We need a round mobile base that other firms can build their robots on: reception robots, tray carriers, disinfection units. They come to our dealers with an upper body and no wish to develop wheels, power and navigation. We expect 1,000 a year at a middling price, so cost counts, but a base that comes back from the field costs us a dealer. Floors are indoor, hard and dry.

It must carry 60 kg, with the load's centre within 40 mm of the middle and up to 200 mm above the mounting face, at up to 1 m/s. Keep it within 500 mm across, 400 mm high and 35 kg, and let it turn on the spot. Laden, it has to start on a 3 degree ramp, cross 5 mm door strips and stop within 0.75 m of the emergency stop being pressed. We want 15 hours a charge at a mean 40 W. Our laser scanner, 78 mm across and 42 high, needs at least 240 degrees of clear view; a depth camera looks ahead. The upper body needs about 60 W at battery voltage, cut off by the emergency stop. The battery must come out without removing the upper body.

Existing upper bodies fix the top. Measured left and back from the centre, there are M6 points at (0, ±90), (0, ±180), (±180, 0) and (±135, ±90), and 5.4 mm locating pins, 7.5 high, at (91 or 126, 63 or 119). Our dock gives 28.4 V at 7 A through two contacts at the rear, 185 and 201 mm above the floor. We assemble, wire and test here and have a small machine shop. Regular suppliers cover castings, extrusions, printing, mouldings, sheet metal, turned and milled parts, rubber, circuit boards and finishing.

**Design reasoning**

**How hard the driven wheels must press**

I plan on a 28 kg base, so 88 kg laden, or 863 N. Starting up 3 degrees at 0.5 m/s² takes 45 N for the slope, 44 N for acceleration and about 15 N of rolling drag: 104 N. At a friction of 0.6, two wheels must press with at least 87 N each. Empty, the base weighs only 275 N, so above 137 N each they would lift it off its other wheels. I choose 112 N, which grips 134 N.

Two driven wheels on the centre line, steered by their speed difference, turn a round body about its own middle. Four castors carry the rest. With rigidly mounted drive wheels, a shallow hollow would leave them hanging between the castors, so each one is sprung.

**Rods instead of a swing arm**

A swing arm is cheaper, but drive force changes its wheel load. With an 80 mm arm pivoted at axle height, 52 N at the floor shifts the load by 52 × 69 / 80 = 45 N, downward in one direction and upward in the other. I use an aluminium carrier sliding on two vertical 12 mm shafts, 96 mm apart, in long ball bushes.

Two springs a side, 3.06 N/mm each, are compressed from 49 to 35 mm and give 86 N. The carrier and wheel, about 2.7 kg, add 26 N. Travel is ±10 mm between rubber stops. The wheel load runs from 51 N fully down to 173 N fully up. At a ramp's foot the axle hangs about 4 mm, which leaves 88 N a wheel while the body is still only partly on the slope.

**Torque beside a low base plate**

The hard start needs 104 × 0.069 / 2 = 3.6 N m at each 138 mm wheel, and 1 m/s is 138 rpm. A coaxial gearmotor of this torque is usually over 100 mm long, so it would reach in under the base plate. There only 21 mm remain above the axle's axis at full upward travel, which limits it to 42 mm across, and its gears would wear. An outer-rotor motor inside the wheel gives 5 N m rated and 9 N m peak without gears.

I buy the wound stator, magnet ring, encoder and bearings, and make the parts that hold them. Hub and cover are die-cast aluminium with turned bearing seats, and the rubber tyre is moulded onto the hub. The fixed C45 axle is hollow for the leads. At the clamp's face it sees 173 N × 32 mm = 5.5 N m, and a sideways drag at the limit of grip adds 104 N × 69 mm = 7.2 N m; together that is about 45 MPa. Its flats take the motor's torque. Sealed 6001 and 6002 bearings carry the wheel.

**A frame of folded sheet**

At 1,000 a year, laser-cut and folded steel needs no dedicated tools. A 3 mm base plate is the datum. One hat-shaped bracket, 50 mm wide and 60 high, is used four times: below the plate as a cradle for the rods, above it as a bridge. Pillars on the bridges hold up the deck, with four uprights and a rear bulkhead.

The worst load puts about 550 N down a pillar. On the bridge's 147 mm span, partly clamped by its walls and loaded over the pillar's 40 mm width, that is about 9 N m. The crown is 41 mm wide between its screw holes, so its section modulus is 62 mm³ and the stress about 150 MPa, against 235 MPa yield.

**Seeing out from under the load**

The upper body owns the top, so the scanner looks out through a 29.5 mm gap between deck and head. A slot in the shell would see little beyond the front half. Four 40 mm posts cross the gap. The forward pair, 10 mm behind the centre line, leaves 274 degrees. Moved 70 mm forward they would support the head better, but leave only 237.

The head therefore overhangs the scanner, with 3.5 mm between them. Take 600 N on the two front M6 points, 100 mm ahead of the posts. The 2.5 mm aluminium tray alone, 450 mm wide, would sag about 5 mm. Two folded 3 mm steel channels, 22.5 mm high, fill the height between tray and top plate and carry this at about 40 MPa. The joints and plates still give; I estimate that 1.6 mm of the gap closes, which is to be tested.

Steel standoffs back the top plate under each M6 point. An opal acrylic band with LEDs behind it closes the head's rim. The top plate also has rows of 2 mm holes and groups of 3 mm holes.

**A battery that leaves by the front**

A top-loaded pack would mean lifting off the customer's robot. The 170 × 200 × 108 mm pack lies on two runners between the suspensions, under a fixed steel cover that carries the power board and router. A front bar squeezes it between foam pads. With 25.6 V and 25 Ah it holds 640 Wh, which is 16 hours at 40 W.

**A skin that comes off in sections**

The shells and skirts are injection-moulded ABS, 3 mm thick. The front shell draws straight forward from its mould. The rear is split in two, because a shell reaching 250 degrees round would lock on its core. Snap-in strips hide the screws at the two side seams. The grey skirts are separate, painted mouldings, screwed to the base plate from below through radial slots that take up the scatter in shrinkage.

**Power, stopping and leads**

A two-channel driver sits on the bulkhead and a fanless computer on the rear shelf. The driver draws at most 25 A, behind a 30 A fuse. The stop button's one contact makes the driver brake at 1 m/s². The other starts a timer that cuts the drives and the upper body's 3 A supply after 1.3 s, without software. Only on a slope does software keep the drives on, to hold the base still; any movement then cuts them. An 8-way socket in the top slot lets an upper body bring its own button.

Motor leads leave the axle's inner end, hang in a slack loop that follows the suspension, and rise through grommets. The board's plugs do not interchange, except the scanner's and the router's, which are both 12 V.

**Building and servicing it**

Base plate, uprights, bulkhead and castors go together first. Each drive is built in its cradle on the bench, brought up from below and closed by its bridge; the long bolts draw the springs down. Electronics and harness follow, then deck, posts and head, then battery and skin.

For a battery change, the strips, front shell, front skirt and bar come off and one plug is pulled. The head stays on.

**Against the brief**

- Diameter: met, 450.4 mm over the skirt's draft. Low down, a rear castor wheel can swing out to 236 mm from the centre, 11 mm past the skirt, which makes 472 mm at worst; the front castors, once moved forward, must swing within the 500. Height: met, 347.5 mm of the 400 over the pins. Mass: met as drawn, 28 to 30 kg; the brakes, edge, skids and larger pack called for below must share the 5 kg left.
- Turning on the spot: met, with the axle through the centre.
- 60 kg: the sections worked out above hold the steady load, at 150 MPa or less against 235; the shock of a strip at 1 m/s is to be worked out, and the whole load path is to be tested.
- Load placement: with the load 40 mm forward and 200 mm up, the common centre is 27 mm forward and about 420 mm high. Braking at 1 m/s² moves its line to 70 mm. The springs carry 224 N at the axle, so the castors see it at 70 × 863 / 639 = 95 mm, inside their 116. Met on the level. Braking down 3 degrees puts it near 124 mm, so the base nods forward and can tip: missed there. The front castors must move forward to hold this line with margin; how far is to be worked out and tested. Backing down with the load to the rear sets the same 124 mm against the rear castors' 129, too close: gentler braking in reverse must be worked out and tested. With the load to the side, cornering at 0.5 m/s² puts it at 66 mm, inside the castors' 80 on the level, but at 95 across 3 degrees: turns on a ramp must be slowed, by how much is to be worked out.
- 1 m/s: met, 138 rpm against the motor's 286 at its rated 150 W and 5 N m. Laden start at 3 degrees: met where the floor gives a friction of 0.6, 104 N against 134 N of grip and 145 N rated.
- 5 mm strips: missed from a standstill, where the front castors need about 220 N, more with the load forward, against 134 N of grip. At 1 m/s the base has 44 J and the lift takes about 2 J; crossing at a run is to be tested. After a stop against one, the control must back off 0.25 m for a run at 0.5 m/s, or 11 J.
- Stopping: 0.5 m of the 0.75 on the level, met; down a 3 degree ramp, missed until the front castors move, as it can tip. Braking there takes 88 + 45 - 15 = 118 N of the 134 N of grip, to be tested.
- 15 hours: met at 16 with a new pack, if the mean draw is 40 W; an aged one will fall short, so a larger one must be worked out, for ageing and the wheel brakes below. The upper body's use comes on top.
- Scanner view: met, 274 degrees against 240. Camera: met, behind a front window.
- Upper body supply: met, 77 W against 60, cut by the stop; a separate 0.4 A for its logic stays on.
- M6 points, pins and dock contacts: met, at the given places; the dock's 7 A runs through plugs and a fuse rated 10 A.
- Battery removal: met. Life in the field: not shown; bushes, bearings, castors and flexing leads need an endurance run before release. Price: not costed; the parts must first be priced at 1,000 a year.

Four weak spots have to go. There is no holding brake, so without power a laden base creeps down a ramp and must not be switched off there. Each drive wheel needs a spring-applied brake of 2 N m against the ramp's 45 × 0.069 / 2 = 1.6, set when the drives are cut. A power failure sets it at speed too, on top of the resistors that then slow the motors at 1 m/s²; these must be weakened by the brakes' 2 × 2 / 0.069 / 88 = 0.66 m/s², or the base could tip. Nothing senses low obstacles at the sides or behind. A pressure-sensitive edge there, low enough to meet a shoe, must trip the stop; its give sets the reversing speed. A full load over an outer M6 point can tip the base. Skids at the front, rear and side edges must catch it; their height is to be worked out. Empty, it rides up on its drive wheels over humps above about 4 mm, so on a 5 mm strip too; softer springs, at most 2.5 N/mm each for the same 43 N, must be worked out.

Next, as the model below has none of this:

1. Draw and test brakes, edge, skids, castors, springs and pack: these hold up its release.
2. Program and test the run-up, ramp turns and reverse braking: this holds it up too.
3. Work out the strip's shock, run the load and endurance tests and price the parts: these hold it up as well.

design.py (build123d, millimetres) builds the pieces and their assembly, and ends with product, the parts list, where each made piece names the folder of its shop programs. Its other words: bodies: what moves as one, the first standing still; joins: how the copies of a body hold; joints: a tree, each at 0 in the pose drawn; stops: copies that meet at the end of a range; rolls: how it runs on the floor; springs: their two ends; cables: drawn only; order: each copy with the way it comes from, and how far; show: about six seconds of the product at work; along: threaded on before the wire is fixed; carries: the load of its use; yearly: how many are made in a year; spec: the ratings, loads, sizes and flows of such a product; drives: what moves each axis; tools: tool points with their payload. Part 1 of 3:

FILE: design.py
"""Round mobile robot base: two sprung hub wheels, four castors, a lidar gap and a lit payload plate."""
import math
from functools import cache

from build123d import *

# The front is -y and the robot's left is +x. An azimuth counts from the front toward the left.

# ---------------------------------------------------------------- stock and standard holes
FRAME_T, STOUT_T, LIGHT_T, DISC_T = 3, 4, 1.5, 2.5  # frame steel, steel that is tapped M4, light sheet, the three black discs
CLEAR = {2.5: 2.9, 3: 3.4, 4: 4.5, 5: 5.5, 6: 6.6}  # ISO 273 clearance holes
PITCH = {2.5: 0.45, 3: 0.5, 4: 0.7, 5: 0.8, 6: 1}
SHANK = {3: 4.2, 4: 5.4, 6: 8.7}  # holes for self-clinching nuts and standoffs
SINK = 2.24  # ISO 10642 head, in screw diameters
EDGE, OPENING = 0.4, 25  # chamfer on turned and milled edges; in a large plate, openings longer than this have it too
PANEL_D, PANEL_HOLE, PANEL_NUT, PANEL_KEY = 16, 16.2, (18, 2), (1.7, 9.8)  # M16 x 1 panel fittings; the key's notch, width and reach
SLIP, SNUG, PRESS = 0.02, 0.015, 0.03  # on the diameter: f6 under a bearing, N7 round it, r6 under the stator

# ---------------------------------------------------------------- skin
R, WALL, SEAM_GAP = 225, 3, 0.4
SKIRT_Z, SKIRT_TOP, SKIRT_DIP, SHELL_TOP = 80, 126, 104, 283
STEP_AT, STEP_HALF = 69.5, 37  # the S-shaped steps before and behind the skirt's dip over a wheel: azimuth of the first, half length
SEAM = 55  # azimuth of the shell seams
REAR_TURN = 20  # a rear shell's own +x lies this far behind the side
FACET_Y, FACET_TILT = -215.3, 9.6  # the flat at the front, at the shell's top
WINDOW_TOP, WINDOW_TIP, WINDOW_CORNER, WINDOW_T = 12.5, 57.3, 5.5, 1.5  # down the facet from its top edge
WINDOW_KNEE, WINDOW_FLANK, WINDOW_HALF = (20, 52), (40, 34.3), 57.3
WINDOW_GAP, WINDOW_LEDGE, WINDOW_ROOT, GLUE = 0.35, 4, 0.6, 0.1  # the radius in its seat clears the pane's square edge
STRIP_W, STRIP_TOP, STRIP_T, STRIP_LAND = 21, 248.5, 1.7, 0.5
PRY_W, PRY_H = 15, 1.5
CHANNEL_R, CHANNEL_HALF, CHANNEL_TAPER = 221.4, 6.3, 57  # floor of the recess under a strip
FRONT_SCREWS_Z, REAR_SCREWS_Z, TAB = (149, 205), (165, 221), 4.5  # interlocking tabs in that floor
LEGS_Z, LEG_W, LEG_T, BARB, BARB_RAMP = (133, 237), 4, 1.2, 0.8, 0.7  # the strip's snap legs
LEG_HOLE, FEET_Z = (5, 4), (140, 185, 231)
SKIRT_DRAFT = 0.6  # degrees
LUG_R, LUG_W, LUG_IN, FRONT_LUGS, REAR_LUGS = 210, 24, 203, (-46, 0, 46), (64, 116, 166, 194, 244, 296)
LUG_T, LUG_ROOT = 2.1, 1  # thinner than the wall, so that the painted face does not sink; radius at the wall
LUG_SLOT = (4.6, 3.6)  # ISO 273 coarse in width; the slots point at the centre, and take up the scatter of the shrinkage
FRONT_RIBS, SIDE_RIBS, REAR_RIBS, RIB_T, RIB_IN, RIB_RISE = (-35, -13, 13, 35), (90, 270), (135, 160, 200, 225), 2.1, 214.5, 5

# ---------------------------------------------------------------- rear port
PORT_Y, PORT_Z, PORT_W, PORT_H, PORT_T = 212, 175, 82, 76, 3
POCKET_T, POCKET_SIDE, POCKET_TOP = 2.5, 72, 20  # floor thickness, slopes in degrees
PORT_WINDOW = (60, 68)
PORT_SCREWS = [(x, z) for x in (-36, 36) for z in (-29, 29)]
CONTACT_L, CONTACT_S, CONTACT_SCREWS, CONTACT_TAP, CONTACTS_Z = 56, 8, (-18, 18), 5.3, (26, 10)
SWITCH_AT, SWITCH_D, CHARGE_AT = (15, -20), 22, (-18, -20)
RELEASE_AT, RELEASE_D, RELEASE_HEAD, RELEASE_THREAD, RELEASE_DEEP, RELEASE_TABS, RELEASE_NUT = (-3, -3), 12, (14, 1.5), 12, 23, 5, (14, 3)  # the brake release
CONTACT_EDGE, SLEEVE_D, CONTACT_WASHER = 1.5, 4.5, (7, 3.2, 0.5)  # ISO 7089 M3
TAG_D, TAG_T, TAG_REACH, TAG_SLEEVE, TAG_H = 5.7, 0.75, 5.3, 4.3, 12  # M3 ring terminal
SOCKET_FRONT, SOCKET_FLANGE, SOCKET_BORE, SOCKET_BACK, SOCKET_DEEP, SOCKET_PINS_R = 11.5, (19, 2.5), 13.2, 7.5, 12, 3.8  # GX16, from the panel's back
BRIDGING_D, BRIDGING_GRIP, BRIDGING_TOP = 18, 6, 3  # the bridging plug, from the socket's mouth

# ---------------------------------------------------------------- frame
BASE_Z, BASE_R = 100, 218.5
BASE_TOP = BASE_Z + FRAME_T
NOTCH_X, NOTCH_W = 92, 140
VENT_Y, VENT_L, VENT_W, VENT_PITCH = -170, 50, 6, 12
GROMMET_AT, GROMMET_HOLE, GROMMET_WALL, GROMMET_LIP = (19.5, 172), 20, 2.5, 2
P_CLIP_Y, P_CLIP_D, P_CLIP_W, P_CLIP_T, P_CLIP_REACH, P_CLIP_LEGS = 138, 5, 10, 1.2, 10.5, 2.6
UPRIGHTS, UPRIGHT_R, UPRIGHT_W, UPRIGHT_IN, FOOT_PITCH = (SEAM, 180 - SEAM, 180 + SEAM, -SEAM), 219, 30, 194, 15
BULKHEAD_Y, BULKHEAD_W, BULKHEAD_END, BULKHEAD_FOOT = 99, 208, 155, 125
BULKHEAD_SCREW, SHELF_SCREW = (85, 116), (30, 194)  # in their feet
WAY_X, WAY_Z, WAY_W, WAY_H, TRIM = 70, 250, 44, 28, 1.5  # cable windows in the bulkhead and their edging
BATTERY, BATTERY_BACK, BATTERY_LEAD, STRAP = (170, 200, 108), 95, (58, 207), (70, 16, 25)  # its lead's x and z; its pull strap
BATTERY_FRONT = BATTERY_BACK - BATTERY[1]
RUNNER, RUNNER_X, RUNNER_FRONT, RUNNER_RAMP, RUNNER_SCREWS_Y = (12, 6), 78, -194, 60, (-178, 60)  # the ramp in degrees from a square end
BATTERY_Z = BASE_TOP + RUNNER[1]
COVER_TOP, COVER_GAP, COVER_HEM = 221.5, 1.5, 168  # room at the pack's sides; the walls' lower edge
COVER_FOOT, COVER_NOTCH, COVER_SCREW_Y = (128, 68), 108, 61  # its feet stand on the bridges, and are notched for the pillars and the rods' screws
BAR_Z, BAR_HALF, BAR_H, BAR_LIP, BAR_SCREW_X = 183, 106, 30, 11, 98
PAD, PAD_CORNER, PAD_SQUEEZE = (110, 24, 6), 5, 2
BAR_Y = BATTERY_FRONT - PAD[2] + PAD_SQUEEZE
SHELF_X, SHELF_W, SHELF_WALL_W, SHELF_FOOT, JOIN_H, JOIN_Z = -9, 106, 88, 186, 20, 233
BRACKET_W, BRACKET_BACK, BRACKET_NOSE, BRACKET_LIP, HANGERS, HANGER_L = 102, -108, -177, 30, (90, 44), 16

# ---------------------------------------------------------------- deck, posts and head
DECK_Z, DECK_R, DECK_FLAT, DECK_SCREW_R = SHELL_TOP - DISC_T, 221.6, 211.9, 203
LIDAR_Y, LIDAR_D, LIDAR_HOLE = -149, 78, 84
LIDAR_WINDOW_R, LIDAR_WINDOW_UP, LIDAR_SEAM = 37, 4, 0.6  # the round-bottomed window in its front, above the deck; depth of window and seams
POST_D, POST_H = 40, 29.5
POST_BORE, POST_PCR, POST_SCREW_START, POST_WAY = 24, 16, 30, 22
POST_PIN, POST_PIN_HOLE, POST_PIN_DOWN = (4, 35, 0.8), 4.2, 2  # ISO 8752: diameter, length, wall
SIDE_X, SIDE_POST_Y, REAR_POST_X, SLOT_Y = 121, 10, 80, 131
SIDE_POSTS = [(s * SIDE_X, SIDE_POST_Y) for s in (1, -1)]
REAR_POSTS = [(s * REAR_POST_X, SLOT_Y) for s in (1, -1)]
PILLAR_TAP, PILLAR_WAY, PILLAR_WAY_DOWN = 11, 12, 28
TRAY_Z, RING_H, RING_T = SHELL_TOP + POST_H, 22.5, 2.5
RING_Z = TRAY_Z + DISC_T
PLATE_Z = RING_Z + RING_H
HEIGHT = PLATE_Z + DISC_T
SLOT_L, SLOT_W = 220, 64
RIM_R, RIM_SCREWS = 220, 8
RIM_BRACKET_W, RIM_BRACKET_BACK, RIM_BRACKET_NOSE = 10, 12.5, 2.2  # from the screws' axis
PAYLOAD_D = 7
HOLE_EDGE = 0.2  # chamfer on the top plate's open holes
PAYLOAD_SEAT_D, KNURL = 12, 0.04  # the standoffs under these holes, and their shanks' oversize
PAYLOAD_HOLES = [(0, 90), (0, -90), (0, 180), (0, -180), (180, 0), (-180, 0), (135, 90), (-135, 90), (135, -90), (-135, -90)]
TRIPLE_R, TRIPLE_PITCH, TRIPLE_D = 203, 40, 3
ROWS_X, ROW_START, ROW_PITCH, ROW_PAIR, ROW_D = (-94, 62), -129, 48, 18, 2
ROW_HOLES = [(x, ROW_START + k * ROW_PITCH + j * ROW_PAIR) for x in ROWS_X for k in range(5) for j in (0, 1)]
PINS, SLOT_PIN, PIN_D, PIN_L = [(91, 63), (126, 63), (126, 119)], (91, 119), 5.4, 10
PIN_FLATS, PIN_FOOT, PIN_STUD, PIN_RUN_OUT, PIN_TAP = 8, 14, 10, 1.5, 9  # the slot pin's hexagon and threads
HEAD_RIB_W, HEAD_RIB_Y, HEAD_RIB_HOLE, LED_WAY = 56, (-142, 76), PAYLOAD_SEAT_D + 0.5, 14
HOOP_R, HOOP_H, HOOP_SEAM, HOOP_GAP = 211, RING_H - LIGHT_T - 0.3, 157.5, 0.3  # inside radius; azimuth of its ends, and degrees between them
HOOP_ENDS = (HOOP_SEAM + HOOP_GAP / 2, HOOP_SEAM + 360 - HOOP_GAP / 2)
HOOP_TABS, TAB_L, HOOP_NOTCH = [HOOP_SEAM + a for a in (5, 90, 180, 270, 355)], 10, (RIM_BRACKET_W + 1, LIGHT_T + 0.3)
LED_FEED, LED_FEED_D = HOOP_SEAM - 2, 5  # azimuth and size of the hole for the strip's lead
WALL_TABS_X = (-45, 45)
LED_W, LED_T, LED_ROWS, LED_ROW = 18, 0.6, 12, (4, 1)  # two unbroken rows: their pitch, width and height
BUTTON_D = 30
BUTTON_COLLAR, BUTTON_STEM, BUTTON_TRAVEL, BUTTON_DEEP = 5.5, 12, 4, 30
BUTTON_PLATE_D, BUTTON_SCREW_R, BUTTON_HEAD_ROOM, BUTTON_Z = 58, 24.5, 8, RING_Z + LIGHT_T

# ---------------------------------------------------------------- suspension
# The frame stands on its four castors. Each drive wheel slides on two rods, and springs press it to the floor with 112 N, empty or laden.
BRACKET_HALF, CRADLE_W, CRADLE_H = 75, 50, 60
CRADLE_END, CRADLE_BOLTS = 98, (28, 176)
CRADLE_PIN, CRADLE_PIN_SLOT = (4, 10, 0.8), (6, 4.3)  # ISO 8752
FLOOR_Z, BRIDGE_TOP = BASE_Z - CRADLE_H + FRAME_T, BASE_TOP + CRADLE_H
PILLAR_H = DECK_Z - BRIDGE_TOP
ROD_D, ROD_Y, END_TAP, TRAVEL = 12, 48, 11, 10  # travel each way
ROD_TOP = BRIDGE_TOP - FRAME_T
ROD_L = ROD_TOP - FLOOR_Z
STOP_D, STOP_BORE, STOP_T = 19, ROD_D - 0.6, 3
BUSH_D, BUSH_L, BUSH_PLAY, BUSH_GROOVES = 21, 57, 0.04, (46, 1.3, 20)  # LM12LUU; its grooves' span, width and root
CARRIER_X, CARRIER_W, CARRIER_TOP, CARRIER_THROAT = 130, 36, 90, 5.5
TOWER_W, TOWER_H, TOWER_BORE, TOWER_WAY = 28, 61, 59.2, 13  # the depth of a bush's bore, and the hole in its shoulder
TOWER_Z = FLOOR_Z + STOP_T + TRAVEL
TOWER_TOP = TOWER_Z + TOWER_H
CLAMP_SCREWS, CAP_L, CAP_T, AXLE_SLOT, CLAMP_GAP = (18, 30), 48, 8, 15.05, 0.8
SEAT_D, SEAT_T, SEAT_BORE, SEAT_STEM, SEAT_PILOT = 26, 3, 13, 18.4, (BUSH_D - 0.3, 2)
SEAT_TOP = ROD_TOP - SEAT_PILOT[1]
SEAT_H = (SEAT_TOP - TOWER_TOP - TRAVEL - STOP_T) / 2
SPRING_D, SPRING_WIRE, SPRING_COILS, SPRING_FREE = 24, 2, 5, 49  # 3.06 N/mm, 43 N as fitted
SPRING_L = SEAT_TOP - TOWER_TOP - 2 * SEAT_T

# ---------------------------------------------------------------- hub wheel: z runs outward from the tyre's middle
TRACK, WHEEL_R, TYRE_HALF, TYRE_CROWN, TYRE_EDGE = 360, 69, 19, 7, 5
RIM_IN_R, RIM_OUT_R, CAP_R, CAP_Z = 58.5, 57.8, 40, 30
HUB_BORE_R, HUB_STEP_R, HUB_FLOOR, HUB_BOSS_R, HUB_ROOM_R = 51, 50, 26, 18, 12
HUB_SCREW_R, HUB_SCREWS, HUB_TAP = 54.6, 6, 8
LID_T, LID_SPIGOT, LID_BOSS_R, LID_LIP, LID_RELIEF_R = 3, 1.5, 21, 2.5, 13
OUTER_BEARING, OUTER_Z = (12, 28, 8, 17.1), 12  # 6001: bore, outside, width, inner ring
INNER_BEARING = (15, 32, 9, 20.4)  # 6002
COLLAR_Z = -TYRE_HALF + LID_SPIGOT
END_FLOAT = 0.2
INNER_Z = COLLAR_Z - END_FLOAT - INNER_BEARING[2]
HUB_SEAT_D, LID_SEAT_D = OUTER_BEARING[1] - SNUG, INNER_BEARING[1] - SNUG  # the outer rings turn under the load, and are tight
AXLE_D, AXLE_END, AXLE_BORE, AXLE_FLATS, COLLAR_D, STATOR_SEAT_D, STATOR_SEAT_Z = 15, -72, 7, 13, 19, 16, -4
AXLE_SEATS = (AXLE_D - SLIP, STATOR_SEAT_D + PRESS, OUTER_BEARING[0] - SLIP)  # shank, stator seat, nose
FLATS_Z, FLATS_L = CARRIER_X - TRACK / 2, CARRIER_W + 0.2
LEAD_SLOT_Z, LEAD_SLOT, LINER_T = -11, (11, 6), 0.7
KEY, KEY_L, KEY_Z, KEY_DEEP = 5, 12, 4, 3  # DIN 6885
STATOR_R, STACK, YOKE_R, TEETH, TOOTH_W, SHOE_W = 45, 22, (22, 28), 24, 5.5, 9.6
COIL_END, COIL_GAP = 4, 0.8  # the end turns' height, and the room between two coils in a slot
MAGNETS, MAGNET_L, AIR_GAP, MAGNET_T = 20, 24, 0.5, 2
ENCODER_D, ENCODER_T, SENSE_MAGNET, SENSE_POCKET = 11.5, 1.6, (6, 2, 3), 1

# ---------------------------------------------------------------- castors
CASTOR_X, CASTOR_Y, TRAIL, CASTOR_R, CASTOR_W, CASTOR_EDGE = 83, 141, 25, 37.5, 28, 12
FORK_W, FORK_T, FORK_R, FORK_LUG, FORK_BOLT_L, FORK_BOLT_D = 38, 2.5, 26, 9, 58, 12
CASTOR_PLATE, CASTOR_BOLTS, RACE_D, RACE_H, CASTOR_AXLE = (80, 60, 2.5), (66, 44), 46, 7.5, 8
REAR_CASTOR_X, REAR_CASTOR_Y = 80, 154

# ---------------------------------------------------------------- electrics
LIDAR_Z, LIDAR_H, LIDAR_SCREW_R, LIDAR_JACK_UP = SHELL_TOP - HANGER_L, 42, 30, 6.5
CAMERA, CAMERA_TILT, CAMERA_OUT, CAMERA_SCREW_X = (70, 16, 18), 25, 24, 25  # it looks down, and sees the floor from 0.25 m ahead
DRIVER, DRIVER_Z, DRIVER_SCREWS, EAR_T = (136, 90, 30), 161, (146, 60), 4
DRIVER_PORTS = {"supply": (-58, 28), "left motor": (-30, -22), "left encoder": (-12, -22), "right encoder": (12, -22), "right motor": (30, -22), "bus": (58, 28)}
DRIVER_PORT = (16, 10, 8)
COMPUTER, COMPUTER_Y, COMPUTER_SCREWS = (104, 88, 44), 158, (84, 28)
RJ45, USB, JACK, JACK_PROUD = (16, 13.5), (14.5, 7), (9, 9), 4  # sockets: width and height
COMPUTER_PORTS = {"supply": (128, 10, JACK), "serial": (146, 10, USB), "camera": (166, 10, USB), "router": (146, 25, RJ45), "lidar": (166, 25, RJ45)}  # y, height
ROUTER, ROUTER_Y, ROUTER_SCREW_X, ROUTER_STANDOFF, ROUTER_JACK_X = (90, 48, 22), 68, 51, 6, -20
ROUTER_Z, ROUTER_RJ45_Y = COVER_TOP - LIGHT_T + ROUTER_STANDOFF, -15
BOARD, BOARD_Y, BOARD_STANDOFF = (160, 140, 1.6), -30, 10
BOARD_SCREWS = [(74, 64), (74, -64), (-74, 64), (-74, -64), (-74, -4), (20, -64)]  # at its edges, where a hexagon key reaches under the deck
BOARD_RESTS = [(24, -16), (15, 46)]  # standoffs that only bear under it
BOARD_Z = COVER_TOP - LIGHT_T + BOARD_STANDOFF
XT60_PINS, XT60_TAIL, VH_PITCH = 7.2, 2, 3.96
BOARD_PINS = {"battery": (2, XT60_PINS, 2.7), "drive": (2, XT60_PINS, 4.5), "port": (7, VH_PITCH, 1.7), "supply": (2, VH_PITCH, 1.7)}  # count, pitch, hole
MAIN_FUSE_AT, MAIN_FUSE_PEG = (27, -43), 2.4
# Plug and board socket as mated: length, width, height. No lead fits a socket of another voltage or use.
PLUG_SIZES = {"Battery plug": (15.5, 27, 8.2), "Power plug": (15.5, 8.2, 22), "Port plug": (27.7, 8.5, 16.5), "Supply plug": (7.9, 8.5, 16.5),
              "Brake plug": (13.8, 9.6, 24), "Stop plug": (6.7, 7.4, 17.6), "Ring plug": (7.4, 5.8, 10), "Sensor plug": (9.9, 5.8, 10),
              "Signal plug": (12.4, 5.8, 10), "Bus plug": (17.4, 5.8, 10), "Upper body plug": (12.7, 7.4, 17.6)}
PLUGS = {"battery": ("Battery plug", 58, -55, 0), "drive": ("Power plug", 58, 30, 0), "port": ("Port plug", -8, -63, 0), "brake": ("Brake plug", -69, 46.5, 0),
         "stop": ("Stop plug", -62, 62, 0), "bus": ("Bus plug", -74, 12, 90), "upper body": ("Upper body plug", 59, 62, 0), "ring": ("Ring plug", 74, 40, 90),
         "supply": ("Supply plug", -73, -28, 90), "serial": ("Signal plug", -74, -50, 90), "lidar": ("Sensor plug", -32, -63, 0),
         "router": ("Sensor plug", -74, -16, 90)}  # piece, place on the board, turn
# In-line plug pairs as mated: width, length along the lead, height. Head and port panel come wired, and part from the frame at these.
COUPLER_SIZES = {"Stop coupler": (6.9, 25, 11), "Upper body coupler": (12.9, 25, 11), "Ring coupler": (7, 29, 4), "Port coupler": (31, 32, 11)}
HEAD_COUPLERS, RING_COUPLER_Y, PORT_COUPLER = (135, 92, 262), 106, (68, 172, 172)

LOW = (Align.CENTER, Align.CENTER, Align.MIN)
HIGH = (Align.CENTER, Align.CENTER, Align.MAX)
FLIP = Rot(0, 180, 0)


# ================================================================ helpers
def tan(degrees):
    return math.tan(math.radians(degrees))


def around(azimuth, r, across=0):
    """x and y of the point r out from the centre at that azimuth, and across to its side."""
    s, c = math.sin(math.radians(azimuth)), math.cos(math.radians(azimuth))
    return (r * s + across * c, across * s - r * c)


def radial(azimuth, r=0, z=0):
    """An upright plane that faces outward: its y is up, its z points away from the centre."""
    return Plane(origin=(*around(azimuth, r), z), x_dir=(*around(azimuth, 0, 1), 0), z_dir=(*around(azimuth, 1), 0))


def grid(pitches, x=0, y=0):
    return [(x + i * pitches[0] / 2, y + j * pitches[1] / 2) for i in (1, -1) for j in (1, -1)]


def circle_of(count, r, start=0, x=0, y=0):
    return [(x + r * math.cos(a), y + r * math.sin(a)) for a in (math.radians(start + 360 * k / count) for k in range(count))]


def post_screws(*posts):
    return [p for x, y in posts for p in circle_of(3, POST_PCR, POST_SCREW_START, x, y)]


def post_pins(*posts):
    """Two pins between the screws, so that a post fits one way only."""
    return [p for x, y in posts for p in circle_of(3, POST_PCR, POST_SCREW_START + 60, x, y)[:2]]


def pair(x, y):
    return [(x, y), (-x, y)]


def outline(points, plane=Plane.XY):
    """A face inside straight lines."""
    return plane * Face(Wire.make_polygon(points))


def folded(corners, t, plane=Plane.YZ):
    """The section of a sheet folded along these points of its middle line, with an inside radius of one thickness."""
    points = [Vector(*p) for p in corners]
    ways = [(b - a).normalized() for a, b in zip(points, points[1:])]
    normals = [Vector(-w.Y, w.X) for w in (ways[0], *ways, ways[-1])]
    mitres = [(a + b) * (t / 2 / (1 + a.dot(b))) for a, b in zip(normals, normals[1:])]
    with BuildSketch() as section:
        add(outline([p + m for p, m in zip(points, mitres)] + [p - m for p, m in zip(points, mitres)][::-1]))
        for point, mitre, before, after in zip(points[1:], mitres[1:], ways, ways[1:]):
            inward = mitre if before.cross(after).Z > 0 else -mitre
            fillet(section.vertices().sort_by_distance(point + inward)[0], t)
            fillet(section.vertices().sort_by_distance(point - inward)[0], 2 * t)
    return plane * section.sketch.face()


def lathe(points, blends=(), radius=1):
    """A half section, radius and height, to be turned about z; the corners with these numbers are rounded."""
    face = outline(points)
    return Plane.XZ * (face.fillet_2d(radius, [face.vertices().sort_by_distance(points[k])[0] for k in blends]) if blends else face)


def rims(plate, way):
    """The outline and the large openings of a plate's upper (way 1) or lower face."""
    face = plate.faces().sort_by(Axis.Z)[-1 if way > 0 else 0]
    return ShapeList([face.outer_wire(), *(wire for wire in face.inner_wires() if max(wire.bounding_box().size) > OPENING)])


FACET = Plane(origin=(0, FACET_Y, SHELL_TOP), x_dir=(1, 0, 0), z_dir=(0, -1, tan(FACET_TILT)))
CAMERA_SEAT = Plane(Pos(0, BRACKET_NOSE, LIDAR_Z - LIGHT_T / 2) * Rot(CAMERA_TILT, 0, 0) * Pos(0, -CAMERA_OUT, LIGHT_T / 2))
PORT = radial(180, PORT_Y, PORT_Z)
DRIVER_SEAT = radial(180, BULKHEAD_Y + STOUT_T, DRIVER_Z)
CASTORS = dict(zip(("front left", "front right", "rear left", "rear right"), pair(CASTOR_X, -CASTOR_Y) + pair(REAR_CASTOR_X, REAR_CASTOR_Y)))
CASTOR_HOLES = [p for x, y in CASTORS.values() for p in grid(CASTOR_BOLTS, x, y)]
CRADLE_HOLES = [p for s in (1, -1) for p in grid(CRADLE_BOLTS, s * SIDE_X)]
CRADLE_PINS = grid((2 * SIDE_X, CRADLE_BOLTS[1]))
RODS = grid((2 * CARRIER_X, 2 * ROD_Y))
FOOT_HOLES = [around(a, DECK_SCREW_R, s * FOOT_PITCH / 2) for a in UPRIGHTS for s in (1, -1)] + pair(*BULKHEAD_SCREW) + pair(*SHELF_SCREW)
LUG_HOLES = [around(a, LUG_R) for a in FRONT_LUGS + REAR_LUGS]
COVER_HOLES = grid((2 * SIDE_X, 2 * COVER_SCREW_Y))
RUNNER_HOLES = [p for y in RUNNER_SCREWS_Y for p in pair(RUNNER_X, y)]
BOARD_HOLES = [(x, y + BOARD_Y) for x, y in BOARD_SCREWS + BOARD_RESTS]
BAR_SEATS = [radial(0, -BAR_Y, BAR_Z).location * Pos(x, y) for x, y in pair(BAR_SCREW_X, 0)]
STOP_POST, SOCKET_POST = REAR_POSTS[1], REAR_POSTS[0]
BUTTON_HOLES = circle_of(2, BUTTON_SCREW_R, 0, *STOP_POST)
GROMMETS = [(s * GROMMET_AT[0], GROMMET_AT[1]) for s in (1, -1)]
DECK_HOLES = [around(a, DECK_SCREW_R) for a in UPRIGHTS]
RIM_AZIMUTHS = [360 * k / RIM_SCREWS for k in range(RIM_SCREWS)]
RIM_HOLES = [around(a, RIM_R) for a in RIM_AZIMUTHS]
TRIPLE_HOLES = [around(a, TRIPLE_R, k * TRIPLE_PITCH) for a in range(0, 360, 90) for k in (-1, 0, 1)]
OPEN_HOLES = {PAYLOAD_D: PAYLOAD_HOLES, TRIPLE_D: TRIPLE_HOLES, ROW_D: ROW_HOLES}  # in the top plate
P_CLIP_HOLES = [(s * (GROMMET_AT[0] + P_CLIP_REACH), P_CLIP_Y) for s in (1, -1)]
HANGER_HOLES = grid(HANGERS, 0, LIDAR_Y)
ROUTER_HOLES = [(s * ROUTER_SCREW_X, ROUTER_Y) for s in (1, -1)]
LIDAR_HOLES = circle_of(3, LIDAR_SCREW_R, 90)
HUB_HOLES = circle_of(HUB_SCREWS, HUB_SCREW_R)


# ================================================================ skin
def seam_channel(azimuth, behind):
    """The sloped recess under a seam strip, or, behind it, the body that its walls stand in."""
    floor = UPRIGHT_R if behind else CHANNEL_R
    half = CHANNEL_HALF + (CHANNEL_R - floor) * tan((90 - CHANNEL_TAPER) / 2)
    mouth, head = half + (R + 1 - floor) * tan(CHANNEL_TAPER), STRIP_TOP - STRIP_W / 2
    with BuildPart() as channel:
        extrude(outline([around(azimuth, r, u) for r, u in ((floor, -half), (floor, half), (R + 1, mouth), (R + 1, -mouth))]), amount=head, dir=(0, 0, 1))
        crown = outline([around(azimuth, r, u) for r, u in ((floor, 0), (floor, half), (R + 1, mouth), (R + 1, 0))], Plane.XY.offset(head))
        revolve(crown, Axis((0, 0, head), (*around(azimuth, 1), 0)), 180)
    return channel.part


def seam_side(azimuth, way, own, other):
    """All that lies on one side of a seam: tabs reach across it at a shell's own screws, and give way at the other's."""
    gap = SEAM_GAP / 2
    bays = sorted([(z, -TAB, TAB) for z in own] + [(z, TAB + SEAM_GAP, TAB + SEAM_GAP / 2) for z in other] + [(z, LEG_W / 2 + 0.5, 2) for z in LEGS_Z])
    edge = [p for z, u, h in bays for p in ((gap, z - h - 2), (u, z - h), (u, z + h), (gap, z + h + 2))]
    points = [(gap, 0), *edge, (gap, HEIGHT), (2 * R, HEIGHT), (2 * R, 0)]
    with BuildPart() as side:
        extrude(outline([(way * u, z) for u, z in points], radial(azimuth)), amount=2 * R, both=True)
    return side.part


def step_line(azimuth, way, lift):
    """What lies above one step in the skirt's edge; with way 1 the edge falls as the azimuth grows."""
    high, low, far = SKIRT_TOP + lift, SKIRT_DIP + lift, 2 * R
    with BuildPart() as above:
        with BuildSketch(radial(azimuth)):
            with BuildLine():
                crest = TangentArc((-way * STEP_HALF, high), (0, (high + low) / 2), tangent=(way, 0))
                TangentArc(crest @ 1, (way * STEP_HALF, low), tangent=crest % 1)
                Polyline((way * STEP_HALF, low), (way * far, low), (way * far, HEIGHT), (-way * far, HEIGHT), (-way * far, high), (-way * STEP_HALF, high))
            make_face()
        extrude(amount=far, both=True)
    return above.part


def wheel_dip(azimuth, lift):
    """What lies above the skirt's edge, which dips between two steps over the wheel at this azimuth."""
    with BuildPart() as above:
        add(step_line(azimuth - 90 + STEP_AT, 1, lift))
        add(step_line(azimuth + 90 - STEP_AT, -1, lift), mode=Mode.INTERSECT)
    return above.part


def window_shape(grow=0):
    """The sensor window on the facet: a rounded triangle, point down."""
    with BuildSketch() as window:
        with BuildLine():
            (knee_x, knee), (flank_x, flank) = WINDOW_KNEE, WINDOW_FLANK
            ThreePointArc((-knee_x, -knee), (0, -WINDOW_TIP), (knee_x, -knee))
            for s in (1, -1):
                ThreePointArc((s * knee_x, -knee), (s * flank_x, -flank), (s * WINDOW_HALF, -WINDOW_TOP))
            Line((-WINDOW_HALF, -WINDOW_TOP), (WINDOW_HALF, -WINDOW_TOP))
        make_face()
        fillet(window.vertices().group_by(Axis.Y)[-1], WINDOW_CORNER)
        if grow:
            offset(amount=grow, kind=Kind.INTERSECTION)
    return window.sketch.face()


@cache
def front_drum(wall):
    """The solid that the front shell's outside (wall 0) or inside bounds."""
    with BuildPart() as drum:
        Cylinder(R - wall, HEIGHT, align=LOW)
        split(bisect_by=FACET.offset(-wall), keep=Keep.BOTTOM)
        add([seam_channel(a, wall) for a in (SEAM, -SEAM)], mode=Mode.SUBTRACT)
        if wall:  # the channels' backs run into the wall with a radius
            fillet(drum.edges(Select.NEW).filter_by_position(Axis.Z, WALL, HEIGHT), WALL / 2)
        else:  # the window's seat
            with BuildPart(mode=Mode.SUBTRACT) as seat:
                extrude(FACET.offset(-WINDOW_T - GLUE) * Pos(0, 0.1) * window_shape(WINDOW_GAP), amount=3 * WALL, dir=(0, -1, 0))
                fillet(seat.faces().sort_by(Axis(FACET.origin, FACET.z_dir))[0].edges(), WINDOW_ROOT)
    return drum.part


@cache
def front_sector():
    return seam_side(SEAM, -1, FRONT_SCREWS_Z, REAR_SCREWS_Z) & seam_side(-SEAM, 1, FRONT_SCREWS_Z, REAR_SCREWS_Z)


def make_front_shell(drilled=True):
    with BuildPart() as shell:
        add(front_drum(0))
        add(front_drum(WALL), mode=Mode.SUBTRACT)
        add(front_sector(), mode=Mode.INTERSECT)
        split(bisect_by=Plane.XY.offset(SKIRT_TOP + SEAM_GAP), keep=Keep.TOP)
        split(bisect_by=Plane.XY.offset(SHELL_TOP), keep=Keep.BOTTOM)
        extrude(FACET * window_shape(-WINDOW_LEDGE), amount=2 * WALL, dir=(0, 1, 0), mode=Mode.SUBTRACT)
        if drilled:
            with Locations([radial(a, R, z) for a in (SEAM, -SEAM) for z in FRONT_SCREWS_Z]):
                Hole(CLEAR[3] / 2, 3 * WALL)
    return shell.part


def port_pocket(behind):
    """The flat-floored pocket for the port panel, or the body behind it."""
    sink = POCKET_T if behind else 0
    floor = (PORT_W + 2 + 2 * sink * tan((90 - POCKET_SIDE) / 2), PORT_H + 2 + 2 * sink * tan((90 - POCKET_TOP) / 2))
    with BuildPart() as pocket:
        for rise in (0, R + 1 - PORT_Y + sink):
            with BuildSketch(radial(180 - REAR_TURN, PORT_Y - sink + rise, PORT_Z)):
                Rectangle(floor[0] + 2 * rise * tan(POCKET_SIDE), floor[1] + 2 * rise * tan(POCKET_TOP))
        loft(ruled=True)
    return pocket.part


@cache
def rear_drum(wall):
    """The solid that the left rear shell's outside (wall 0) or inside bounds."""
    with BuildPart() as drum:
        Cylinder(R - wall, HEIGHT, align=LOW, rotation=(0, 0, 180))
        add([seam_channel(SEAM - REAR_TURN, wall), port_pocket(wall)], mode=Mode.SUBTRACT)
    return drum.part


@cache
def rear_sector():
    """From the side seam to the middle of the back, where the port's opening is let in."""
    gap, (w, h) = SEAM_GAP / 2, PORT_WINDOW
    edge = [(gap, 0), (gap, PORT_Z - h / 2 - 2), (w / 2, PORT_Z - h / 2), (w / 2, PORT_Z + h / 2), (gap, PORT_Z + h / 2 + 2), (gap, HEIGHT), (2 * R, HEIGHT), (2 * R, 0)]
    with BuildPart() as sector:
        extrude(outline([(-u, z) for u, z in edge], radial(180 - REAR_TURN)), amount=2 * R, both=True)
        add(seam_side(SEAM - REAR_TURN, 1, REAR_SCREWS_Z, FRONT_SCREWS_Z), mode=Mode.INTERSECT)
    return sector.part


REAR_SHELL_HOLES = [radial(SEAM - REAR_TURN, CHANNEL_R, z) for z in REAR_SCREWS_Z] + [
    Plane(radial(180 - REAR_TURN, PORT_Y, PORT_Z).location * Pos(u, z)) for u, z in PORT_SCREWS if u < 0]


@cache
def make_left_shell(drilled=True):
    """The white rear shell comes in two halves, so that each leaves a two-part mould."""
    with BuildPart() as shell:
        add(rear_drum(0))
        add(rear_drum(WALL), mode=Mode.SUBTRACT)
        add(rear_sector(), mode=Mode.INTERSECT)
        add(wheel_dip(90 - REAR_TURN, SEAM_GAP), mode=Mode.INTERSECT)
        split(bisect_by=Plane.XY.offset(SHELL_TOP), keep=Keep.BOTTOM)
        if drilled:
            with Locations(REAR_SHELL_HOLES):
                Hole(CLEAR[3] / 2, WALL)
    return shell.part


def make_right_shell(drilled=True):
    return mirror(make_left_shell(drilled), Plane.YZ)


def skirt_band(start, end, lugs, ribs, steps=()):
    """A grey band between two azimuths, with lugs under the base plate and ribs, listed by the edge's height, that back the white shell."""
    lean, gap = tan(SKIRT_DRAFT), math.degrees(SEAM_GAP / 2 / R)
    high = SKIRT_TOP + (WALL if steps else 0)
    outer = [(R + (BASE_Z - z) * lean, z) for z in (SKIRT_Z, high)]
    under, span = BASE_Z - LUG_T, math.degrees(LUG_W / R)

    def inside(*heights):
        return [(R - WALL + abs(BASE_Z - z) * lean, z) for z in heights]

    lug = [(LUG_IN, under), *inside(under, under - WALL), (R - 2, under - WALL), (R - 2, BASE_Z + WALL), *inside(BASE_Z + WALL, BASE_Z), (LUG_IN, BASE_Z)]
    with BuildPart() as band:
        revolve(Rot(0, 0, start + gap - 90) * lathe(outer + inside(high, BASE_Z, SKIRT_Z)), Axis.Z, end - start - 2 * gap)
        for step in steps:
            add(step, mode=Mode.SUBTRACT)
        for a in lugs:
            revolve(Rot(0, 0, a - span / 2 - 90) * lathe(lug, (1, 6), LUG_ROOT), Axis.Z, span)
        with BuildSketch(Plane.XY.offset(BASE_Z)), Locations([Pos(*around(a, LUG_R)) * Rot(0, 0, a) for a in lugs]):
            SlotOverall(*LUG_SLOT, rotation=90)
        extrude(amount=-LUG_T, mode=Mode.SUBTRACT)
        for top, azimuths in ribs.items():
            with BuildPart(mode=Mode.PRIVATE) as rib:
                extrude(outline([(-RIB_T / 2, -RIB_IN), (-RIB_T / 2, 2 - R), (RIB_T / 2, 2 - R), (RIB_T / 2, -RIB_IN)], Plane.XY.offset(BASE_Z)), amount=top + RIB_RISE - BASE_Z, taper=SKIRT_DRAFT)
                extrude(outline([(WALL + 0.1 - R, top - 1), (-R, top - 1), (-R, top + RIB_RISE), (WALL + 1.2 - R, top + RIB_RISE)], Plane.YZ), amount=RIB_T, both=True, mode=Mode.SUBTRACT)
            add([Rot(0, 0, a) * rib.part for a in azimuths])
    return band.part


def make_front_skirt():
    return skirt_band(-SEAM, SEAM, FRONT_LUGS, {SKIRT_TOP: FRONT_RIBS})


def make_rear_skirt():
    halves = [split(wheel_dip(s * 90, 0), Plane.YZ, Keep.TOP if s > 0 else Keep.BOTTOM) for s in (1, -1)]
    return skirt_band(SEAM, 360 - SEAM, REAR_LUGS, {SKIRT_DIP: SIDE_RIBS, SKIRT_TOP: REAR_RIBS}, halves)


STRIP_FOOT = SKIRT_TOP + SEAM_GAP
CATCH_Z = UPRIGHT_R - STOUT_T - R  # where the strip's barbs hold behind the upright; their ramps let go when it is prised


def make_seam_strip():
    """y is the height above the floor, z points outward from the body's surface."""
    half, head = STRIP_W / 2, STRIP_TOP - STRIP_W / 2
    land = -STRIP_LAND - half ** 2 / (2 * R)
    side = [(0, 1), (half, 1), (half, land), (half - (STRIP_T + land) * tan(CHANNEL_TAPER), -STRIP_T), (0, -STRIP_T)]
    with BuildPart() as strip:
        extrude(outline(side[1:4] + [(-u, z) for u, z in side[3:0:-1]], Plane.XZ.offset(-head)), amount=head - STRIP_FOOT, dir=(0, -1, 0))
        revolve(outline(side, Plane.XZ.offset(-head)), Axis((0, head, 0), (0, 0, 1)), 180)
        with Locations((0, 0, -R)):
            Cylinder(R, 2 * HEIGHT, rotation=(90, 0, 0), mode=Mode.INTERSECT)
        pry_r = (PRY_W ** 2 / 4 + PRY_H ** 2) / (2 * PRY_H)
        with Locations((0, STRIP_FOOT + PRY_H - pry_r)):
            Hole(pry_r, WALL)
        with Locations([(0, z, -STRIP_T) for z in FEET_Z]):
            Box(2 * TAB, LEG_T, R - STRIP_T - CHANNEL_R, align=HIGH)
        for z, way in zip(LEGS_Z, (-1, 1)):
            face = LEG_HOLE[1] / 2 - 0.05
            crest = CATCH_Z - BARB_RAMP
            leg = [(face, -STRIP_T), (face, CATCH_Z), (face + BARB, crest), (face + BARB, crest - 0.3), (face - 0.4, crest - 2.5), (face - LEG_T + 0.15, crest - 2.5), (face - LEG_T, -STRIP_T)]
            extrude(outline([(z - way * (LEG_HOLE[1] - LEG_T) / 2 + way * y, w) for y, w in leg], Plane.YZ), amount=LEG_W / 2, both=True)
    return strip.part


def make_window():
    with BuildPart() as window:
        extrude(window_shape(), amount=WINDOW_T, dir=(0, 0, 1))
    return window.part


def make_port_panel():
    with BuildPart() as panel:
        with BuildSketch():
            RectangleRounded(PORT_W, PORT_H, 4)
            sleeves = [(x, z) for x in CONTACT_SCREWS for z in CONTACTS_Z]
            for d, places in ((CLEAR[3], PORT_SCREWS), (SLEEVE_D + 0.2, sleeves), (SWITCH_D + 0.3, [SWITCH_AT]), (PANEL_HOLE, [CHARGE_AT]),
                              (RELEASE_D + 0.2, [RELEASE_AT])):
                with Locations(places):
                    Circle(d / 2, mode=Mode.SUBTRACT)
        extrude(amount=PORT_T)
    return panel.part


def make_charging_contact():
    with BuildPart() as bar:
        with BuildSketch(Plane.YZ):
            with Locations((0, CONTACT_S / 2)):
                RectangleRounded(CONTACT_S, CONTACT_S, CONTACT_EDGE)
        extrude(amount=CONTACT_L / 2, both=True)
        with Locations([(x, 0) for x in CONTACT_SCREWS]):
            add(tapped_hole(3, CONTACT_TAP), mode=Mode.SUBTRACT)
    return bar.part


def tapped_hole(d, depth):
    """A blind thread from z = 0 upward, with the drilled room and the drill's point beyond it."""
    core, end = (d - PITCH[d]) / 2, depth + 2 * PITCH[d]
    with BuildPart() as hole:
        revolve(lathe([(0, 0), (d / 2, 0), (d / 2, depth), (core, depth), (core, end), (0, end + core / tan(59))]))
    return hole.part


# ================================================================ frame
def make_base_plate():
    with BuildPart() as plate:
        with BuildSketch():
            Circle(BASE_R)
            with Locations((NOTCH_X + R / 2, 0), (-NOTCH_X - R / 2, 0)):
                RectangleRounded(R, NOTCH_W, 6, mode=Mode.SUBTRACT)
            with Locations((0, VENT_Y)), GridLocations(VENT_PITCH, 0, 5, 1):
                SlotOverall(VENT_L, VENT_W, rotation=90, mode=Mode.SUBTRACT)
            with Locations([Pos(*around(a, R)) * Rot(0, 0, a) for a in FRONT_RIBS + SIDE_RIBS + REAR_RIBS]):  # room for the skirts' ribs
                SlotOverall(2 * (R - RIB_IN + 2), RIB_T + 3, rotation=90, mode=Mode.SUBTRACT)
            for d, places in ((SHANK[6], CASTOR_HOLES), (CLEAR[6], CRADLE_HOLES), (CLEAR[4], FOOT_HOLES), (SHANK[4], P_CLIP_HOLES), (3, LUG_HOLES),
                              (CLEAR[3], RUNNER_HOLES), (GROMMET_HOLE, GROMMETS), (CRADLE_PIN[0], CRADLE_PINS)):
                with Locations(places):
                    Circle(d / 2, mode=Mode.SUBTRACT)
        extrude(amount=FRAME_T)
        chamfer(rims(plate, -1).edges(), EDGE)
    return plate.part


def make_suspension_bracket():
    """A hat section: one hangs under the base plate as the cradle, one stands on it as the bridge. A pin in a hole and one in a slot locate it."""
    wall, foot, crown = BRACKET_HALF - FRAME_T / 2, FRAME_T / 2, CRADLE_H - FRAME_T / 2
    with BuildPart() as bracket:
        extrude(folded([(-CRADLE_END, foot), (-wall, foot), (-wall, crown), (wall, crown), (wall, foot), (CRADLE_END, foot)], FRAME_T), amount=CRADLE_W / 2, both=True)
        for d, places in ((CLEAR[6], grid(CRADLE_BOLTS)), (CLEAR[5], grid((2 * (CARRIER_X - SIDE_X), 2 * ROD_Y))), (CLEAR[4], post_screws((0, SIDE_POST_Y))),
                          (3, [(0, COVER_SCREW_Y), (0, -COVER_SCREW_Y)]), (CRADLE_PIN_SLOT[1], [(0, -CRADLE_BOLTS[1] / 2)])):
            with Locations(places):
                Hole(d / 2)
        with BuildSketch(), Locations((0, CRADLE_BOLTS[1] / 2)):
            SlotOverall(*CRADLE_PIN_SLOT, rotation=90)
        extrude(amount=FRAME_T, mode=Mode.SUBTRACT)
    return bracket.part


def make_upright():
    """Stands at the front as drawn here; it carries the deck, the shells' tabs and the strip's barbs."""
    web, foot, head = STOUT_T / 2 - UPRIGHT_R, BASE_TOP + STOUT_T / 2, DECK_Z - STOUT_T / 2
    with BuildPart() as upright:
        extrude(folded([(-UPRIGHT_IN, foot), (web, foot), (web, head), (-UPRIGHT_IN, head)], STOUT_T), amount=UPRIGHT_W / 2, both=True)
        with Locations([(s * FOOT_PITCH / 2, -DECK_SCREW_R, foot) for s in (1, -1)]):
            Hole(4 / 2, STOUT_T)
        with Locations((0, -DECK_SCREW_R, head), *[radial(0, -web, z) for z in FRONT_SCREWS_Z + REAR_SCREWS_Z]):
            Hole(3 / 2, STOUT_T)
        with Locations([radial(0, -web, z - way * (LEG_HOLE[1] - LEG_T) / 2) for z, way in zip(LEGS_Z, (-1, 1))]):
            Box(*LEG_HOLE, 2 * STOUT_T, mode=Mode.SUBTRACT)
    return upright.part


def make_bulkhead():
    web, foot, head = BULKHEAD_Y + STOUT_T / 2, BASE_TOP + STOUT_T / 2, DECK_Z - STOUT_T / 2
    with BuildPart() as bulkhead:
        extrude(folded([(BULKHEAD_FOOT, foot), (web, foot), (web, head), (BULKHEAD_END, head)], STOUT_T), amount=BULKHEAD_W / 2, both=True)
        with Locations([(x, y, foot) for x, y in pair(*BULKHEAD_SCREW)] + [(x, y, head) for x, y in post_screws(*REAR_POSTS)]):
            Hole(4 / 2, STOUT_T)
        with Locations([(x, y, head) for x, y in REAR_POSTS]):
            Hole(POST_WAY / 2, STOUT_T)
        with BuildSketch(radial(180, web)):
            with Locations((WAY_X, WAY_Z), (-WAY_X, WAY_Z)):
                RectangleRounded(WAY_W, WAY_H, 6)
            with Locations(pair(SHELF_SCREW[0], JOIN_Z)):
                Circle(CLEAR[4] / 2)
            with Locations(grid(DRIVER_SCREWS, 0, DRIVER_Z)):
                Circle(4 / 2)
        extrude(amount=STOUT_T, both=True, mode=Mode.SUBTRACT)
    return bulkhead.part


def make_battery_runner():
    """Carries the pack over the castors' nuts; its front end is a ramp."""
    (width, high), ramp = RUNNER, RUNNER[1] * tan(RUNNER_RAMP)
    with BuildPart() as runner:
        extrude(outline([(RUNNER_FRONT, 0), (BATTERY_BACK, 0), (BATTERY_BACK, high), (RUNNER_FRONT + ramp, high)], Plane.YZ), amount=width / 2, both=True)
        with Locations([(0, y) for y in RUNNER_SCREWS_Y]):
            Hole(3 / 2)
    return runner.part

def make_battery_cover():
    """A fixed tunnel over the pack, which carries the power board and the router; the pack draws out from under it."""
    half, (foot_x, foot_y) = LIGHT_T / 2, COVER_FOOT
    top, wall, foot, ear = COVER_TOP - half, BATTERY[0] / 2 + COVER_GAP + half, BRIDGE_TOP + half, BAR_Y + half
    with BuildPart() as cover:
        extrude(folded([(-wall, COVER_HEM), (-wall, top), (wall, top), (wall, COVER_HEM)], LIGHT_T, Plane.XZ.offset(-BATTERY_FRONT)), amount=BATTERY[1], dir=(0, 1, 0))
        for s in (1, -1):
            extrude(folded([(s * wall, COVER_HEM), (s * wall, foot), (s * foot_x, foot)], LIGHT_T, Plane.XZ), amount=foot_y, both=True)
            extrude(folded([(s * wall, BATTERY_FRONT), (s * wall, ear), (s * BAR_HALF, ear)], LIGHT_T, Plane.XY.offset(BAR_Z)), amount=BAR_H / 2, both=True)
        with Locations([(x, y, foot) for x, y in pair(SIDE_X, 0)]):
            Box(CRADLE_W, COVER_NOTCH, 2 * LIGHT_T, mode=Mode.SUBTRACT)
        with Locations(BAR_SEATS):
            Hole(SHANK[4] / 2, 2 * LIGHT_T)
        for d, z, places in ((CLEAR[3], foot, COVER_HOLES), (SHANK[3], top, ROUTER_HOLES + BOARD_HOLES)):
            with Locations([(x, y, z) for x, y in places]):
                Hole(d / 2, LIGHT_T)
    return cover.part


def make_battery_bar():
    """Two screws draw it against the cover's ears, and squeeze the pack between two pads."""
    web, side = BAR_Y - LIGHT_T / 2, (BAR_H - LIGHT_T) / 2
    with BuildPart() as bar:
        extrude(folded([(BAR_Y - BAR_LIP, BAR_Z - side), (web, BAR_Z - side), (web, BAR_Z + side), (BAR_Y - BAR_LIP, BAR_Z + side)], LIGHT_T), amount=BAR_HALF, both=True)
        with Locations(BAR_SEATS):
            Hole(CLEAR[4] / 2, 2 * LIGHT_T)
    return bar.part


def make_battery_pad():
    with BuildPart() as pad:
        with BuildSketch():
            RectangleRounded(*PAD[:2], PAD_CORNER)
        extrude(amount=PAD[2])
    return pad.part


SHELF_BACK = PORT_Y - POCKET_T


def make_rear_shelf():
    """Carries the computer; its rear leg is the frame behind the port panel."""
    half = FRAME_T / 2
    top, front, back = COVER_TOP - half, BULKHEAD_Y + STOUT_T + half, SHELF_BACK - half
    with BuildPart() as shelf:
        extrude(folded([(front, COVER_TOP + JOIN_H), (front, top), (back, top), (back, BASE_TOP + half), (SHELF_FOOT, BASE_TOP + half)], FRAME_T), amount=SHELF_WALL_W / 2, both=True)
        with Locations((SHELF_X, COMPUTER_Y, top)):
            Box(SHELF_W, COMPUTER[1], FRAME_T)
            with GridLocations(*COMPUTER_SCREWS, 2, 2):
                Hole(CLEAR[3] / 2, FRAME_T)
        with Locations([Pos(x, y, BASE_TOP) for x, y in pair(*SHELF_SCREW)] + [radial(180, front).location * Pos(x, z) for x, z in pair(SHELF_SCREW[0], JOIN_Z)]):
            Hole(SHANK[4] / 2, FRAME_T + 1)
        with BuildSketch(radial(180, back, PORT_Z)):
            RectangleRounded(*PORT_WINDOW, 3)
            with Locations(PORT_SCREWS):
                Circle(SHANK[3] / 2)
        extrude(amount=FRAME_T, both=True, mode=Mode.SUBTRACT)
    return shelf.part


def make_sensor_bracket():
    """Hangs under the deck: a level seat for the lidar, and a sloping lip that aims the camera down through the window."""
    seat, tilt = LIDAR_Z - LIGHT_T / 2, math.radians(CAMERA_TILT)
    tip = (BRACKET_NOSE - BRACKET_LIP * math.cos(tilt), seat - BRACKET_LIP * math.sin(tilt))
    with BuildPart() as bracket:
        extrude(folded([(BRACKET_BACK, seat), (BRACKET_NOSE, seat), tip], LIGHT_T), amount=BRACKET_W / 2, both=True)
        with Locations([Pos(x, y + LIDAR_Y, seat) for x, y in LIDAR_HOLES + grid(HANGERS)] + [CAMERA_SEAT.location * Pos(s * CAMERA_SCREW_X, 0) for s in (1, -1)]):
            Hole(CLEAR[3] / 2, 2 * LIGHT_T)
    return bracket.part


def make_deck():
    with BuildPart() as deck:
        with BuildSketch():
            Circle(DECK_R)
            split(bisect_by=Plane.XZ.offset(DECK_FLAT), keep=Keep.BOTTOM)
            for d, places in ((LIDAR_HOLE, [(0, LIDAR_Y)]), (SHANK[3], HANGER_HOLES), (POST_WAY, SIDE_POSTS + REAR_POSTS), (CLEAR[4], post_screws(*SIDE_POSTS, *REAR_POSTS)),
                              (POST_PIN_HOLE, post_pins(*SIDE_POSTS, *REAR_POSTS))):
                with Locations(places):
                    Circle(d / 2, mode=Mode.SUBTRACT)
        extrude(amount=DISC_T)
        chamfer(rims(deck, 1).edges(), EDGE)
        with Locations([(x, y, DISC_T) for x, y in DECK_HOLES]):
            CounterSinkHole(CLEAR[3] / 2, 3 * SINK / 2, counter_sink_angle=90)
    return deck.part


def post_section(height):
    outer, inner = POST_D / 2, POST_BORE / 2
    return [(inner, 0), (outer - EDGE, 0), (outer, EDGE), (outer, height - EDGE), (outer - EDGE, height), (inner, height)]


def make_post():
    with BuildPart() as post:
        revolve(lathe(post_section(POST_H)))
        with Locations(post_screws((0, 0))):
            Hole(CLEAR[4] / 2)
        with Locations(post_pins((0, 0))):
            Hole(POST_PIN[0] / 2)
    return post.part


PIN_IN_POST = (SLOT_PIN[0] - REAR_POST_X, SLOT_PIN[1] - SLOT_Y)


def make_socket_post():
    """The left rear post also takes the slot pin's stud."""
    with BuildPart() as post:
        add(make_post())
        with Locations(Pos(*PIN_IN_POST, POST_H) * FLIP):
            add(tapped_hole(4, PIN_TAP), mode=Mode.SUBTRACT)
    return post.part


def make_pillar():
    with BuildPart() as pillar:
        revolve(lathe(post_section(PILLAR_H)))
        with Locations([Pos(x, y) * end for x, y in post_screws((0, 0)) for end in (Pos(), Pos(0, 0, PILLAR_H) * FLIP)]):
            add(tapped_hole(4, PILLAR_TAP), mode=Mode.SUBTRACT)
        with Locations(Pos(0, 0, PILLAR_H - PILLAR_WAY_DOWN) * Rot(0, 90, 0)):
            Hole(PILLAR_WAY / 2)
    return pillar.part


# ================================================================ head
WALL_TABS = [(x, SLOT_Y + (SLOT_W + LIGHT_T) / 2) for x in WALL_TABS_X]


def make_tray():
    """The head's lower plate, and the floor of the slot."""
    with BuildPart() as tray:
        with BuildSketch():
            Circle(R)
            for d, places in ((SHANK[6], PAYLOAD_HOLES), (CLEAR[4], post_screws(*SIDE_POSTS, *REAR_POSTS) + [SLOT_PIN]),
                              (POST_PIN_HOLE, post_pins(*SIDE_POSTS, *REAR_POSTS)), (LED_WAY, SIDE_POSTS[:1]), (PANEL_HOLE, [SOCKET_POST]), (POST_WAY, [STOP_POST]),
                              (SHANK[3], BUTTON_HOLES)):
                with Locations(places):
                    Circle(d / 2, mode=Mode.SUBTRACT)
            with Locations([Pos(x, y) for x, y in WALL_TABS] + [Pos(*around(a, HOOP_R + LIGHT_T / 2)) * Rot(0, 0, a) for a in HOOP_TABS]):
                Rectangle(TAB_L + 0.4, LIGHT_T + 0.5, mode=Mode.SUBTRACT)
        extrude(amount=DISC_T)
        chamfer(rims(tray, -1).edges(), EDGE)
        with Locations([Pos(x, y) * FLIP for x, y in RIM_HOLES]):
            CounterSinkHole(CLEAR[2.5] / 2, 2.5 * SINK / 2, counter_sink_angle=90)
    return tray.part


def make_top_plate():
    with BuildPart() as plate:
        with BuildSketch():
            Circle(R)
            with Locations((0, SLOT_Y)):
                SlotOverall(SLOT_L, SLOT_W, mode=Mode.SUBTRACT)
            with Locations(PINS):
                Circle(PIN_D / 2, mode=Mode.SUBTRACT)
        extrude(amount=DISC_T)
        chamfer(rims(plate, 1).edges(), EDGE)
        for d, places in OPEN_HOLES.items():
            with Locations([(x, y, DISC_T) for x, y in places]):
                CounterSinkHole(d / 2, d / 2 + HOLE_EDGE, counter_sink_angle=90)
        with Locations([(x, y, DISC_T) for x, y in RIM_HOLES]):
            CounterSinkHole(CLEAR[2.5] / 2, 2.5 * SINK / 2, counter_sink_angle=90)
    return plate.part


SLOT_PIN_L = RING_H + PIN_L


def make_slot_pin():
    """The fourth pin stands in the slot, on the tray, and ends level with the other three."""
    with BuildPart() as pin:
        with BuildSketch():
            RegularPolygon(PIN_FLATS / 2, 6, major_radius=False)
        extrude(amount=PIN_FOOT)
        Cylinder(PIN_D / 2, SLOT_PIN_L, align=LOW)
        revolve(lathe([(0, 0), (4 / 2, 0), (4 / 2, EDGE - PIN_STUD), (4 / 2 - EDGE, -PIN_STUD), (0, -PIN_STUD)]))
        with Locations(Pos(0, 0, SLOT_PIN_L) * FLIP):
            add(tapped_hole(3, PIN_TAP), mode=Mode.SUBTRACT)
    return pin.part


def make_head_rib():
    """A channel between the two plates, which carries the overhang above the lidar."""
    side, web, (front, back) = (HEAD_RIB_W - FRAME_T) / 2, FRAME_T / 2, HEAD_RIB_Y
    (x, y), post = PAYLOAD_HOLES[-2], (0, SIDE_POST_Y)
    with BuildPart() as rib:
        extrude(folded([(-side, RING_H), (-side, web), (side, web), (side, RING_H)], FRAME_T, Plane.XZ.offset(-front)), amount=back - front, dir=(0, 1, 0))
        for d, places in ((CLEAR[4], post_screws(post)), (POST_PIN_HOLE, post_pins(post)), (LED_WAY, [post]), (HEAD_RIB_HOLE, pair(x - SIDE_X, y))):
            with Locations(places):
                Hole(d / 2)
    return rib.part


def make_rim_bracket():
    """Joins the two plates at a rim screw; its web stands behind the LEDs, where it throws no shadow."""
    low, high, web = LIGHT_T / 2, RING_H - LIGHT_T / 2, RIM_BRACKET_BACK - LIGHT_T / 2
    with BuildPart() as bracket:
        extrude(folded([(-RIM_BRACKET_NOSE, low), (web, low), (web, high), (-RIM_BRACKET_NOSE, high)], LIGHT_T), amount=RIM_BRACKET_W / 2, both=True)
        Hole(2.5 / 2)
    return bracket.part


def make_button_plate():
    """Takes the stop button whole, keyed against twisting, and goes on after the post's screws."""
    with BuildPart() as plate:
        with BuildSketch():
            Circle(BUTTON_PLATE_D / 2)
            Rectangle(*PANEL_KEY, align=(Align.CENTER, Align.MIN), mode=Mode.SUBTRACT)
            for d, places in ((PANEL_HOLE, [(0, 0)]), (BUTTON_HEAD_ROOM, post_screws((0, 0))), (POST_PIN_HOLE, post_pins((0, 0))), (CLEAR[3], circle_of(2, BUTTON_SCREW_R))):
                with Locations(places):
                    Circle(d / 2, mode=Mode.SUBTRACT)
        extrude(amount=LIGHT_T)
    return plate.part


def hoop(inside, t, z0, z1, start, end):
    """Part of a thin ring, from one azimuth to another."""
    with BuildPart() as ring:
        revolve(Rot(0, 0, start - 90) * lathe([(inside, z0), (inside + t, z0), (inside + t, z1), (inside, z1)]), Axis.Z, end - start)
    return ring.part


TAB_H = DISC_T - 0.3


def make_light_ring():
    """Its ends are solvent-welded at the rear."""
    return hoop(R - RING_T, RING_T, 0, RING_H, -180, 180)
